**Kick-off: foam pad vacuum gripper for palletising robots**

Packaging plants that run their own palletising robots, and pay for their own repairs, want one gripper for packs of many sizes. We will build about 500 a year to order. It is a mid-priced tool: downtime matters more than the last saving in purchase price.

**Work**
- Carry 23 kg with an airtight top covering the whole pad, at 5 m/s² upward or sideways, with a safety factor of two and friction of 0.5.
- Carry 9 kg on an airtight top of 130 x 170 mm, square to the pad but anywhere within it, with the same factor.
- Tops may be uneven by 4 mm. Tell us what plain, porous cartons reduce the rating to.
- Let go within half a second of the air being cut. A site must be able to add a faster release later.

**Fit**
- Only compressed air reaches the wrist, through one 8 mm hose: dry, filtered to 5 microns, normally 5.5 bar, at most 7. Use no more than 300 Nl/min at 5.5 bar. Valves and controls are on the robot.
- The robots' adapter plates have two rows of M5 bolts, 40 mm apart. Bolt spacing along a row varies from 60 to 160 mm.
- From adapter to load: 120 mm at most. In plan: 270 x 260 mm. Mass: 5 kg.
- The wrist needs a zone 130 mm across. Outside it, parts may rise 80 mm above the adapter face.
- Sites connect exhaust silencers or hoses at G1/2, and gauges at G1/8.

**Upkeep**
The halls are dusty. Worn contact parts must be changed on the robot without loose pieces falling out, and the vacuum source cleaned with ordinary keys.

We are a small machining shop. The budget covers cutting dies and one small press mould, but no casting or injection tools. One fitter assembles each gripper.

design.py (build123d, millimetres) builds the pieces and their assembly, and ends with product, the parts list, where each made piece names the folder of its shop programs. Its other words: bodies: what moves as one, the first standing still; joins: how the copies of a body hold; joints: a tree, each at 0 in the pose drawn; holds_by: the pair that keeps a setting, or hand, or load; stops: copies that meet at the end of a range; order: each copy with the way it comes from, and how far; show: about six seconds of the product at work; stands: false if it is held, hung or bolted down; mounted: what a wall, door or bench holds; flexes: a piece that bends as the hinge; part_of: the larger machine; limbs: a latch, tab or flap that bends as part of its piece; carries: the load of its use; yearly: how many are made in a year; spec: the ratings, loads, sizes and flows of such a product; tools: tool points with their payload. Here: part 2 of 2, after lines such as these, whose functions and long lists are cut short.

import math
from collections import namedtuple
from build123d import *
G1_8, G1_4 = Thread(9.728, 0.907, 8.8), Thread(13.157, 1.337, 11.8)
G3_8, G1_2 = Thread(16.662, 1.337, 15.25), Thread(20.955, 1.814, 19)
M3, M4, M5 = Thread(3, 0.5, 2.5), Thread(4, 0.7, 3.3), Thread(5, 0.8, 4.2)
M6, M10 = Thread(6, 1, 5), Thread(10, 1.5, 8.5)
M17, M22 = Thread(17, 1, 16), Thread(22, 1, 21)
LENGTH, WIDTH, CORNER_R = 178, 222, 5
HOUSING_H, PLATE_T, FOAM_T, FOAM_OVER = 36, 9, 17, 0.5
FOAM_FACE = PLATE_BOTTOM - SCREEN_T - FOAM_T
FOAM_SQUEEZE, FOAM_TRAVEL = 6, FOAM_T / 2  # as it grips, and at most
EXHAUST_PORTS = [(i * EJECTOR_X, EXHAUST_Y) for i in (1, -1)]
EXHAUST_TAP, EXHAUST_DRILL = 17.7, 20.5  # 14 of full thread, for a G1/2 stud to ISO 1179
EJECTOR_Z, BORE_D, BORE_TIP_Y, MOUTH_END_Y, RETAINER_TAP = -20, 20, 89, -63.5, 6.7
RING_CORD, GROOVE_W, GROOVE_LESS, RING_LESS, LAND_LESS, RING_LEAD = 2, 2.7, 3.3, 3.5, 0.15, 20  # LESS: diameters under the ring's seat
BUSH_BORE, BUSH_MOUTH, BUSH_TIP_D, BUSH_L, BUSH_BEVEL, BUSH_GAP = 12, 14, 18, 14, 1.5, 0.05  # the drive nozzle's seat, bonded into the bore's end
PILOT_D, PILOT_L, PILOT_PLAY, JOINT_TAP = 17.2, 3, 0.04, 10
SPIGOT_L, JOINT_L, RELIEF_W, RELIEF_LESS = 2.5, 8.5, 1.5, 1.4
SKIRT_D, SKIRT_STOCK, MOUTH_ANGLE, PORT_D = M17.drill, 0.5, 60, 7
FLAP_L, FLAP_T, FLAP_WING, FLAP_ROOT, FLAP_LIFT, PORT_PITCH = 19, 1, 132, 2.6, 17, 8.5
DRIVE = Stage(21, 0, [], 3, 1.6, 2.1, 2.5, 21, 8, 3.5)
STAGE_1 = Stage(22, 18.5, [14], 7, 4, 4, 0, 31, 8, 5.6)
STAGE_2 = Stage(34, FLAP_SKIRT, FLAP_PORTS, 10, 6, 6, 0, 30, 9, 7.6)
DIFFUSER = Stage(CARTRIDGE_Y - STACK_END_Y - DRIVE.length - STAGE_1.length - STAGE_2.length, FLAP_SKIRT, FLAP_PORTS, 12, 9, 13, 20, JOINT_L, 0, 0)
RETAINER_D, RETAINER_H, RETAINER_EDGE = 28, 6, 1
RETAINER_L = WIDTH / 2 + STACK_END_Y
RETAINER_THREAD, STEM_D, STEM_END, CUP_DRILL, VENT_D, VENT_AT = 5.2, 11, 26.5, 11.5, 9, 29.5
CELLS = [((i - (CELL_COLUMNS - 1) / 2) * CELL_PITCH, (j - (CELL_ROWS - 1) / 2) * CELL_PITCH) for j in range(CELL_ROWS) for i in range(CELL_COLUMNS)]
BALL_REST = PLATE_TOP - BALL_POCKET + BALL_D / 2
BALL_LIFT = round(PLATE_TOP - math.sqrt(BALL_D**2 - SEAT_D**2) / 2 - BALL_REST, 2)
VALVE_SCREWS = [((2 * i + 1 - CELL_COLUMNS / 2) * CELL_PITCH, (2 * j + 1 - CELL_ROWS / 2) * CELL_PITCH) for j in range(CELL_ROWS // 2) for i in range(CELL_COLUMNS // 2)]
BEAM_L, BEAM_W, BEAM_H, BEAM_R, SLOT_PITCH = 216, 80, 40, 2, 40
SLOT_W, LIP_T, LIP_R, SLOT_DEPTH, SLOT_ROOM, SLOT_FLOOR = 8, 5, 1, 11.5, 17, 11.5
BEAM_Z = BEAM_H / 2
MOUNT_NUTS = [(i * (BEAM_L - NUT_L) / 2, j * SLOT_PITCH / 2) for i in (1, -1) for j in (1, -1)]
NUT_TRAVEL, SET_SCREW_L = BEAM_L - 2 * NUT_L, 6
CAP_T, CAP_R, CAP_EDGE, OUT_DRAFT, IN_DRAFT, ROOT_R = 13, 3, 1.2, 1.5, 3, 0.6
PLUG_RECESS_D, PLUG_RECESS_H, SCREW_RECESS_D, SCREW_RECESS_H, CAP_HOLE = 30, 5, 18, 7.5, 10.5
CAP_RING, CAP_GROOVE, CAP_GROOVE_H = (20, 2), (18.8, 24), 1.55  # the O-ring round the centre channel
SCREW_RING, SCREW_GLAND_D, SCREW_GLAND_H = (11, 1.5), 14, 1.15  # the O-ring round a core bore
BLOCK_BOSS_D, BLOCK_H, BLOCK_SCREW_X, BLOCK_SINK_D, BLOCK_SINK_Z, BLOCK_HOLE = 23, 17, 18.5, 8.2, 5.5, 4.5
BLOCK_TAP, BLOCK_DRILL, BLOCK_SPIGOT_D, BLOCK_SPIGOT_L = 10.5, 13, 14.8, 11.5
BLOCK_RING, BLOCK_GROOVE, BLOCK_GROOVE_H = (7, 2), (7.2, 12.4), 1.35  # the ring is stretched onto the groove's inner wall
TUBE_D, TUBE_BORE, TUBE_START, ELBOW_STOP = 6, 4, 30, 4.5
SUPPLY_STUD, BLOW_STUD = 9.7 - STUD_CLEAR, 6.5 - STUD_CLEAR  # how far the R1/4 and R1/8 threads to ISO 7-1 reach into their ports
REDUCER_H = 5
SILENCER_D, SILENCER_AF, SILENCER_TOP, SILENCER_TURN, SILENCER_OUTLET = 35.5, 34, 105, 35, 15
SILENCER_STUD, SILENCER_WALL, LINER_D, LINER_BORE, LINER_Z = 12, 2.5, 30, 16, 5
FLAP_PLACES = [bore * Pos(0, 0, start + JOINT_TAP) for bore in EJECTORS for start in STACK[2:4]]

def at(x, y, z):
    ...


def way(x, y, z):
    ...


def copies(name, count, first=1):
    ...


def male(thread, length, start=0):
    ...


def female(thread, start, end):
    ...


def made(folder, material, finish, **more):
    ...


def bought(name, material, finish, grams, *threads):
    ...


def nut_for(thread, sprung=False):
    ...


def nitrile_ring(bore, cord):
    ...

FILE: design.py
def joint_threads(stage):
    socket = [female(M17, (0, 0, PILOT_L), (0, 0, JOINT_TAP))] if stage.skirt else []
    return socket + [male(M17, -stage.length - JOINT_L, -stage.length - SPIGOT_L - RELIEF_W)]


def put(names, direction, travel):
    return {"put": names if isinstance(names, list) else [names], "from": way(*direction), "travel": travel}


UP, DOWN, NEAR, FAR, INLET, EXHAUST = (0, 0, 1), (0, 0, -1), (1, 0, 0), (-1, 0, 0), (0, 1, 0), (0, -1, 0)
ALUMINIUM, BLACK = "aluminium 6061-T6", "#232325 anodised aluminium"
SUPPLY_ELBOW, BLOW_ELBOW = (f"push-in swivel elbow {size} for 6 mm tube, taper thread coated with sealant" for size in ("R1/4", "R1/8"))
SILENCER_UNIT = "through-flow ejector silencer G1/2, 35 x 105"
BALLS = copies("Valve ball", len(CELLS))
VALVE_JOINTS = [f"cell {n}" for n in range(1, len(CELLS) + 1)]
UNCOVERED = [joint for joint, (x, y) in zip(VALVE_JOINTS, CELLS) if abs(x) > 65 or abs(y) > 85]  # the cells round a carton of 130 x 170
WINGS = [(f"Stage flap-{n} wing {k}", n, side) for n in range(1, len(FLAP_PLACES) + 1) for k, side in ((1, 1), (2, -1))]


def wing_limb(name, n, side):
    root = FLAP_PLACES[n - 1] * Pos(math.sqrt((SKIRT_D - FLAP_T)**2 / 4 - FLAP_ROOT**2), side * FLAP_ROOT, FLAP_L / 2)
    low, high = sorted((side * FLAP_ROOT, side * SKIRT_D))
    return {"name": name, "of": f"Stage flap-{n}", "box": [[-SKIRT_D, low, -1], [SKIRT_D, high, FLAP_L + 1]],
            "at": [round(v, 3) for v in root.position], "axis": way(0, -side, 0), "range": [0, FLAP_LIFT]}


def ejector_steps(n):
    """The cartridge is built on the bench, and goes in and comes out on its retainer."""
    steps = [{"put": [f"Diffuser-{n}"]}, put(f"Diffuser ring-{n}", EXHAUST, 20), put(f"Stage flap-{2 * n}", INLET, 35),
             put(f"Second stage-{n}", INLET, 35), put(f"Stage flap-{2 * n - 1}", INLET, 35), put(f"First stage-{n}", INLET, 35),
             put(f"Drive nozzle-{n}", INLET, 25), put(f"Drive nozzle ring-{n}", INLET, 10), put(f"Retainer-{n}", EXHAUST, 12)]
    return [put(f"Nozzle bush-{n}", EXHAUST, 200), {"group": f"ejector {n}", "steps": steps}, put(f"@ejector {n}", EXHAUST, 200)]


def beam_end_steps(n, side):
    rings = put([f"Cap ring-{n}", *copies("Core bore ring", 2, 2 * n - 1)], [-v for v in side], 5)
    return [{"group": f"cap {n}", "steps": [{"put": [f"End cap-{n}"]}, rings]}, put(f"@cap {n}", side, 15), put(copies("Cap screw seal", 2, 2 * n - 1), side, 12),
            put(copies("Cap screw", 2, 2 * n - 1), side, 35), put(f"Plug seal-{n}", side, 10), put(f"Centre plug-{n}", side, 20)]


def beam_side_steps(n, side):
    block = {"group": f"block {n}", "steps": [{"put": [f"Port block-{n}"]}, put(f"Block ring-{n}", [-v for v in side], 5)]}
    return [put(copies("Tube socket", 2, 2 * n - 1), side, 20), block, put(f"@block {n}", side, 15), put(copies("Block screw", 2, 2 * n - 1), side, 28)]


product = {
    "name": "Foam pad vacuum gripper",
    "yearly": 500,
    "part_of": "palletising robot",
    "pieces": {
        "Housing": made("housing", ALUMINIUM, BLACK, threads=[female(G1_2, (x, y, 0), (x, y, -EXHAUST_TAP)) for x, y in EXHAUST_PORTS]
                        + [female(M22, (x, -WIDTH / 2, EJECTOR_Z), (x, RETAINER_TAP - WIDTH / 2, EJECTOR_Z)) for x, _ in EXHAUST_PORTS]),
        "Plate gasket": made("plate_gasket", "foam", "#171614 foam"),  # closed-cell EPDM, 80 kPa at a third
        "Suction plate": made("suction_plate", ALUMINIUM, BLACK),
        "Valve plate": made("valve_plate", ALUMINIUM, BLACK),
        "Foam pad": made("foam_pad", "foam", "#171614 foam"),  # soft EPDM sponge, 35 kPa at a third
        "Nozzle bush": made("nozzle_bush", ALUMINIUM, "aluminium"),
        "Drive nozzle": made("drive_nozzle", "brass C360", "brass", threads=joint_threads(DRIVE)),
        "First stage": made("first_stage", ALUMINIUM, "aluminium", threads=joint_threads(STAGE_1)),
        "Second stage": made("second_stage", ALUMINIUM, "aluminium", threads=joint_threads(STAGE_2)),
        "Diffuser": made("diffuser", ALUMINIUM, "aluminium", threads=joint_threads(DIFFUSER)),
        "Retainer": made("retainer", ALUMINIUM, BLACK, threads=[male(M22, RETAINER_THREAD, RELIEF_W), female(M17, (0, 0, PILOT_L - RETAINER_L), (0, 0, JOINT_TAP - RETAINER_L))]),
        "Stage flap": made("stage_flap", "rubber NBR", "black rubber"),  # 50 Shore A
        "Beam": made("beam", "aluminium 6063-T6", "#d2d0ca anodised aluminium"),
        "Supply tube": made("supply_tube", "TPU", "black plastic", flexible=True, tube=TUBE_D),
        "Blow-off tube": made("blow_off_tube", "TPU", "black plastic", flexible=True, tube=TUBE_D),
        "End label": made("end_label", "PET", "#8f8d8a plastic"),
        "Data plate": made("data_plate", "PET", "#8f8d8a plastic"),
        "Valve ball": {"bought": "BALL 5", "material": "stainless steel 420"},
        "Corner screw": {"bought": "ISO4762 M5x40", "finish": "stainless steel"},
        "Beam screw": {"bought": "ISO4762 M6x16"},
        "Block screw": {"bought": "ISO4762 M4x16", "finish": "zinc steel"},
        "Valve screw": {"bought": "ISO7380 M3x8"},
        "Set screw": {"bought": "ISO4026 M5x6", "finish": "blackened steel"},
        "Dowel": {"bought": "ISO2338 4x8"},
        "Drive nozzle ring": nitrile_ring(BUSH_BORE - RING_LESS, RING_CORD),
        "Diffuser ring": nitrile_ring(BORE_D - RING_LESS, RING_CORD),
        "Block ring": nitrile_ring(*BLOCK_RING),
        "Cap ring": nitrile_ring(*CAP_RING),
        "Core bore ring": nitrile_ring(*SCREW_RING),
        "End cap": bought("end plate G3/8 for 80 x 40 air profile, slot 8", "aluminium A380", "cast aluminium", 66, female(G3_8, (0, 0, CAP_T - PLUG_RECESS_H), (0, 0, 0))),
        "Port block": bought("side connection plate G1/4 for air profile, slot 8", "aluminium A380", "cast aluminium", 37, female(G1_4, (0, 0, BLOCK_H), (0, 0, BLOCK_H - BLOCK_TAP))),
        "Silencer shell": bought(SILENCER_UNIT, "PA6", "#28282a plastic", 40, male(G1_2, SILENCER_STUD)),
        "Silencer liner": bought(SILENCER_UNIT, "foam", "#b8b6b0 foam", 4),
        "Cap screw": bought("DIN 7984 M10x25 low-head socket screw", "bolt steel 23MnB4", "zinc steel", 22, male(M10, 25)),
        "Centre plug": bought("DIN 908 G3/8 screw plug", "free-cutting steel 11SMnPb30", "zinc steel", 24, male(G3_8, 12)),
        "Gauge plug": bought("G1/8 screw plug with sealing lip", "PA6", "black plastic", 1, male(G1_8, 6)),
        "Hexagon plug": bought("G1/4 hexagon plug with sealing ring", "brass CW617N", "nickel", 22, male(G1_4, 8)),
        "Inlet reducer": bought("reducer G1/4 to G1/8 with sealing ring", "brass CW617N", "brass", 12, male(G1_4, 8), female(G1_8, (0, 0, REDUCER_H), (0, 0, -3))),
        "Inlet fitting": bought("straight push-in fitting G1/8 for 8 mm tube, with sealing ring", "brass CW617N", "nickel", 12, male(G1_8, 5.5)),
        "Tube socket": bought("round push-in fitting M6 for 6 mm tube, with sealing ring", "brass CW617N", "nickel", 4, male(M6, 4)),
        "Supply elbow stud": bought(SUPPLY_ELBOW, "brass CW617N", "nickel", 14, male(G1_4, SUPPLY_STUD)),
        "Supply elbow": bought(SUPPLY_ELBOW, "PA6-GF30", "black plastic", 2),
        "Blow-off elbow stud": bought(BLOW_ELBOW, "brass CW617N", "nickel", 7, male(G1_8, BLOW_STUD)),
        "Blow-off elbow": bought(BLOW_ELBOW, "PA6-GF30", "black plastic", 2),
        "Beam screw seal": bought("bonded seal washer M6, steel and NBR", "mild steel S235", "zinc steel", 0.5),
        "Cap screw seal": bought("bonded seal washer M10, steel and NBR", "mild steel S235", "blackened steel", 1),
        "Plug seal": bought("bonded seal washer G3/8, steel and NBR", "mild steel S235", "zinc steel", 3),
        "Filter screen": bought("woven polyester filter mesh, 200 micron, in double-sided adhesive film, cut to size by the converter", "PET", "#5c5230 plastic", 8),
        "Mount nut": nut_for(M5),  # parked by its set screw, whose place a bolt of the robot's flange takes
        "Beam nut": {**nut_for(M6, sprung=True), "finish": "brass"},  # yellow zinc
        "Block nut": nut_for(M4, sprung=True),
    },
    "bodies": {
        "gripper": ["Housing-1"],
        "pad": ["Foam pad-1"],
        **{f"mount {n}": [f"Mount nut-{n}", f"Set screw-{n}"] for n in (1, 2, 3, 4)},
        **{f"ball {n}": [ball] for n, ball in enumerate(BALLS, 1)},
    },
    "joins": [
        ["Filter screen-1", "Suction plate-1", "glue"],  # screen and pad are peeled off and renewed together, with the gripper on the robot
        ["Foam pad-1", "Filter screen-1", "glue"],
        *[[name, "Housing-1", "glue"] for name in copies("Nozzle bush", 2)],  # anaerobic retaining compound, laid on through the window
        *[[name, "Housing-1", "glue"] for name in ("End label-1", "End label-2", "Data plate-1")],
        *[[name, "Housing-1", "press"] for name in copies("Dowel", 4)],
        *[[name, "Suction plate-1", "press"] for name in copies("Dowel", 2, 5)],
        # A push-in fitting holds its tube by a toothed collet and seals it by a lip
        *[[hose, socket, "press"] for hose, socket in zip(copies("Supply tube", 2) + copies("Blow-off tube", 2), copies("Tube socket", 4))],
        *[[f"{line} tube-{n}", f"{line} elbow-{n}", "press"] for line in ("Supply", "Blow-off") for n in (1, 2)],
    ],
    "joints": [
        {"name": "pad", "type": "slide", "on": "gripper", "moves": "pad", "at": at(0, -WIDTH / 2, FOAM_FACE + FOAM_T), "axis": way(*UP), "range": [0, FOAM_TRAVEL], "flexes": "Foam pad-1"},
        *[{"name": f"mount {n}", "type": "slide", "on": "gripper", "moves": f"mount {n}", "at": at(x, y, BEAM_H - LIP_T), "axis": way(*(FAR if x > 0 else NEAR)),
           "range": [0, NUT_TRAVEL], "holds_by": [f"Set screw-{n}", "Beam-1"]} for n, (x, y) in enumerate(MOUNT_NUTS, 1)],
        # With the pad facing down, 3.8 l/min lift a ball to its seat, so 80 open cells take 305 of the ejectors' 680; it is free to roll in its pocket
        *[{"name": f"cell {n}", "type": "slide", "on": "gripper", "moves": f"ball {n}", "at": at(x, y, BALL_REST), "axis": way(*UP),
           "range": [0, BALL_LIFT], "holds_by": "load"} for n, (x, y) in enumerate(CELLS, 1)],
    ],
    "stops": [
        *[{"joint": f"mount {n}", "at": 0, "between": [f"Mount nut-{n}", f"End cap-{(n + 1) // 2}"]} for n in (1, 2, 3, 4)],
        *[{"joint": f"mount {n}", "at": NUT_TRAVEL, "between": [f"Mount nut-{n}", f"Mount nut-{(n + 1) % 4 + 1}"]} for n in (1, 2, 3, 4)],
        *[{"joint": joint, "at": lift, "between": [ball, seat]} for joint, ball in zip(VALVE_JOINTS, BALLS) for lift, seat in ((0, "Suction plate-1"), (BALL_LIFT, "Valve plate-1"))],
    ],
    "limbs": [wing_limb(*wing) for wing in WINGS],
    # The rating is for an airtight load over the whole pad, at -60 kPa and 5 m/s2: it asks 340 N upward and 455 N sideways (friction 0.5)
    # of the 1040 N that the cells give. A smaller load is rated at 0.29 kg for each cell that it covers.
    "tools": [{"on": "Suction plate-1", "at": at(0, 0, FOAM_FACE), "payload_kg": 23}],
    # Screws and the cartridges' joints go in with medium thread locker, the O-rings with silicone grease. Cap screws take 20 N m, the cartridges' joints 5, retainers 3.
    # For cleaning, the silencer comes off and a 10 mm key unscrews the retainer, whose thread draws both O-rings off their seats; the cartridge then slides out by its head.
    "order": [
        # The spring-ball nuts are set to their screws' places with a template.
        {"group": "beam", "steps": [
            {"put": ["Beam-1"]},
            *[put(names, side, 130) for side, n in ((NEAR, 1), (FAR, 2)) for names in ([f"Block nut-{n}", f"Block nut-{n + 2}"], copies("Beam nut", 2, 2 * n - 1), copies("Mount nut", 2, 2 * n - 1))],
            put(copies("Set screw", 4), UP, 15),
            *beam_end_steps(1, NEAR), *beam_end_steps(2, FAR), *beam_side_steps(1, INLET), *beam_side_steps(2, EXHAUST),
            put("Inlet reducer-1", INLET, 12), put("Inlet fitting-1", INLET, 10), put("Hexagon plug-1", EXHAUST, 12),
        ]},
        {"put": ["Housing-1"]},
        put(copies("Dowel", 2), DOWN, 10), put(copies("Dowel", 2, 3), UP, 10),
        put("@beam", UP, 20), put(copies("Beam screw seal", 4), DOWN, 36), put(copies("Beam screw", 4), DOWN, 52),
        *ejector_steps(1), *ejector_steps(2), put("Plate gasket-1", DOWN, 10),
        {"group": "plate", "steps": [{"put": ["Suction plate-1"]}, put(copies("Dowel", 2, 5), UP, 10), put(BALLS, UP, 10), put("Valve plate-1", UP, 10),
                                     put(copies("Valve screw", len(VALVE_SCREWS)), UP, 12)]},
        put("@plate", DOWN, 15), put(copies("Corner screw", 4), UP, 50), put(copies("Gauge plug", 2), UP, 10),
        put(copies("Supply tube", 2), INLET, 15), put(copies("Blow-off tube", 2), EXHAUST, 15),
        # Each elbow is pushed onto its tube, which flexes up by the stud's length, and then its stud is screwed down while the body stands still
        *[put([f"{line} elbow stud-{n}", f"{line} elbow-{n}"], UP, 10) for line in ("Supply", "Blow-off") for n in (1, 2)],
        *[put([f"Silencer shell-{n}", f"Silencer liner-{n}"], UP, 15) for n in (1, 2)], put("Filter screen-1", DOWN, 5), put("Foam pad-1", DOWN, 10),
        put("Data plate-1", UP, 5), put("End label-1", NEAR, 5), put("End label-2", FAR, 5),
    ],
    "show": [
        {"move": {f"mount {n}": NUT_TRAVEL / 2 - 12 for n in (1, 2, 3, 4)}, "seconds": 1.2},  # the nuts go under the robot's flange
        {"move": {"pad": FOAM_SQUEEZE / 2}, "seconds": 0.6},  # the pad meets the carton
        {"move": {**{name: FLAP_LIFT for name, *_ in WINGS}, **{joint: BALL_LIFT for joint in UNCOVERED}}, "seconds": 0.8},  # all stages draw, the open cells shut
        {"move": {**{name: 0 for name, *_ in WINGS}, "pad": FOAM_SQUEEZE}, "seconds": 1.2},  # the vacuum deepens and the carton is held
        {"move": {**{joint: 0 for joint in UNCOVERED}, "pad": 0}, "seconds": 1},  # release
        {"move": {f"mount {n}": 0 for n in (1, 2, 3, 4)}, "seconds": 1.2},
    ],
    "stands": False,
    "mounted": ["Beam-1"],
    "carries": [{"on": ["Suction plate-1"], "newtons": 1040, "way": way(*DOWN)}],  # 80 cells of 217 mm2 at -60 kPa
    # Air: 5.5 bar, 272 Nl/min. Inlet fitting, port block, beam, supply tubes, drive nozzles, stages, retainers, exhaust ports.
    # Each exhaust has a silencer, which can be swapped for a hose with a stud of up to 14.
    # Vacuum: foam cells, screen, inlets, balls, seats, chamber, windows, ports of the stages. A shut cell bleeds 0.55 Nl/min.
    # Release: the blow-off port is plugged as sold, so the first stages have no flap, and the chamber vents through them when the air is cut.
    # The robot's emergency stop must therefore leave the air on. A fitting in place of the hexagon plug adds blow-off, which also flushes the screen,
    # through the beam's other core bore and the blow-off tubes. The robot has the valves; nothing here is electric.
    "spec": {
        "grams": 4500,
        "size": [SILENCER_TOP - FOAM_FACE, BEAM_L + 2 * CAP_T, WIDTH + RETAINER_H + FOAM_OVER],
        "mates": [["Port block-1", "G1/4"], ["Housing-1", "G1/2"], ["Housing-1", "G1/8"]],
        "loads": [{"in": "Beam-1", "bar": 7}],
        "flows": [
            {"of": "air", "bar": 5.5, "in": at(0, BEAM_W / 2 + BLOCK_H + REDUCER_H + 10, BEAM_Z), "out": at(*port, SILENCER_TOP - 5), "bore": DRIVE.throat}
            for port in EXHAUST_PORTS
        ],
    },
}
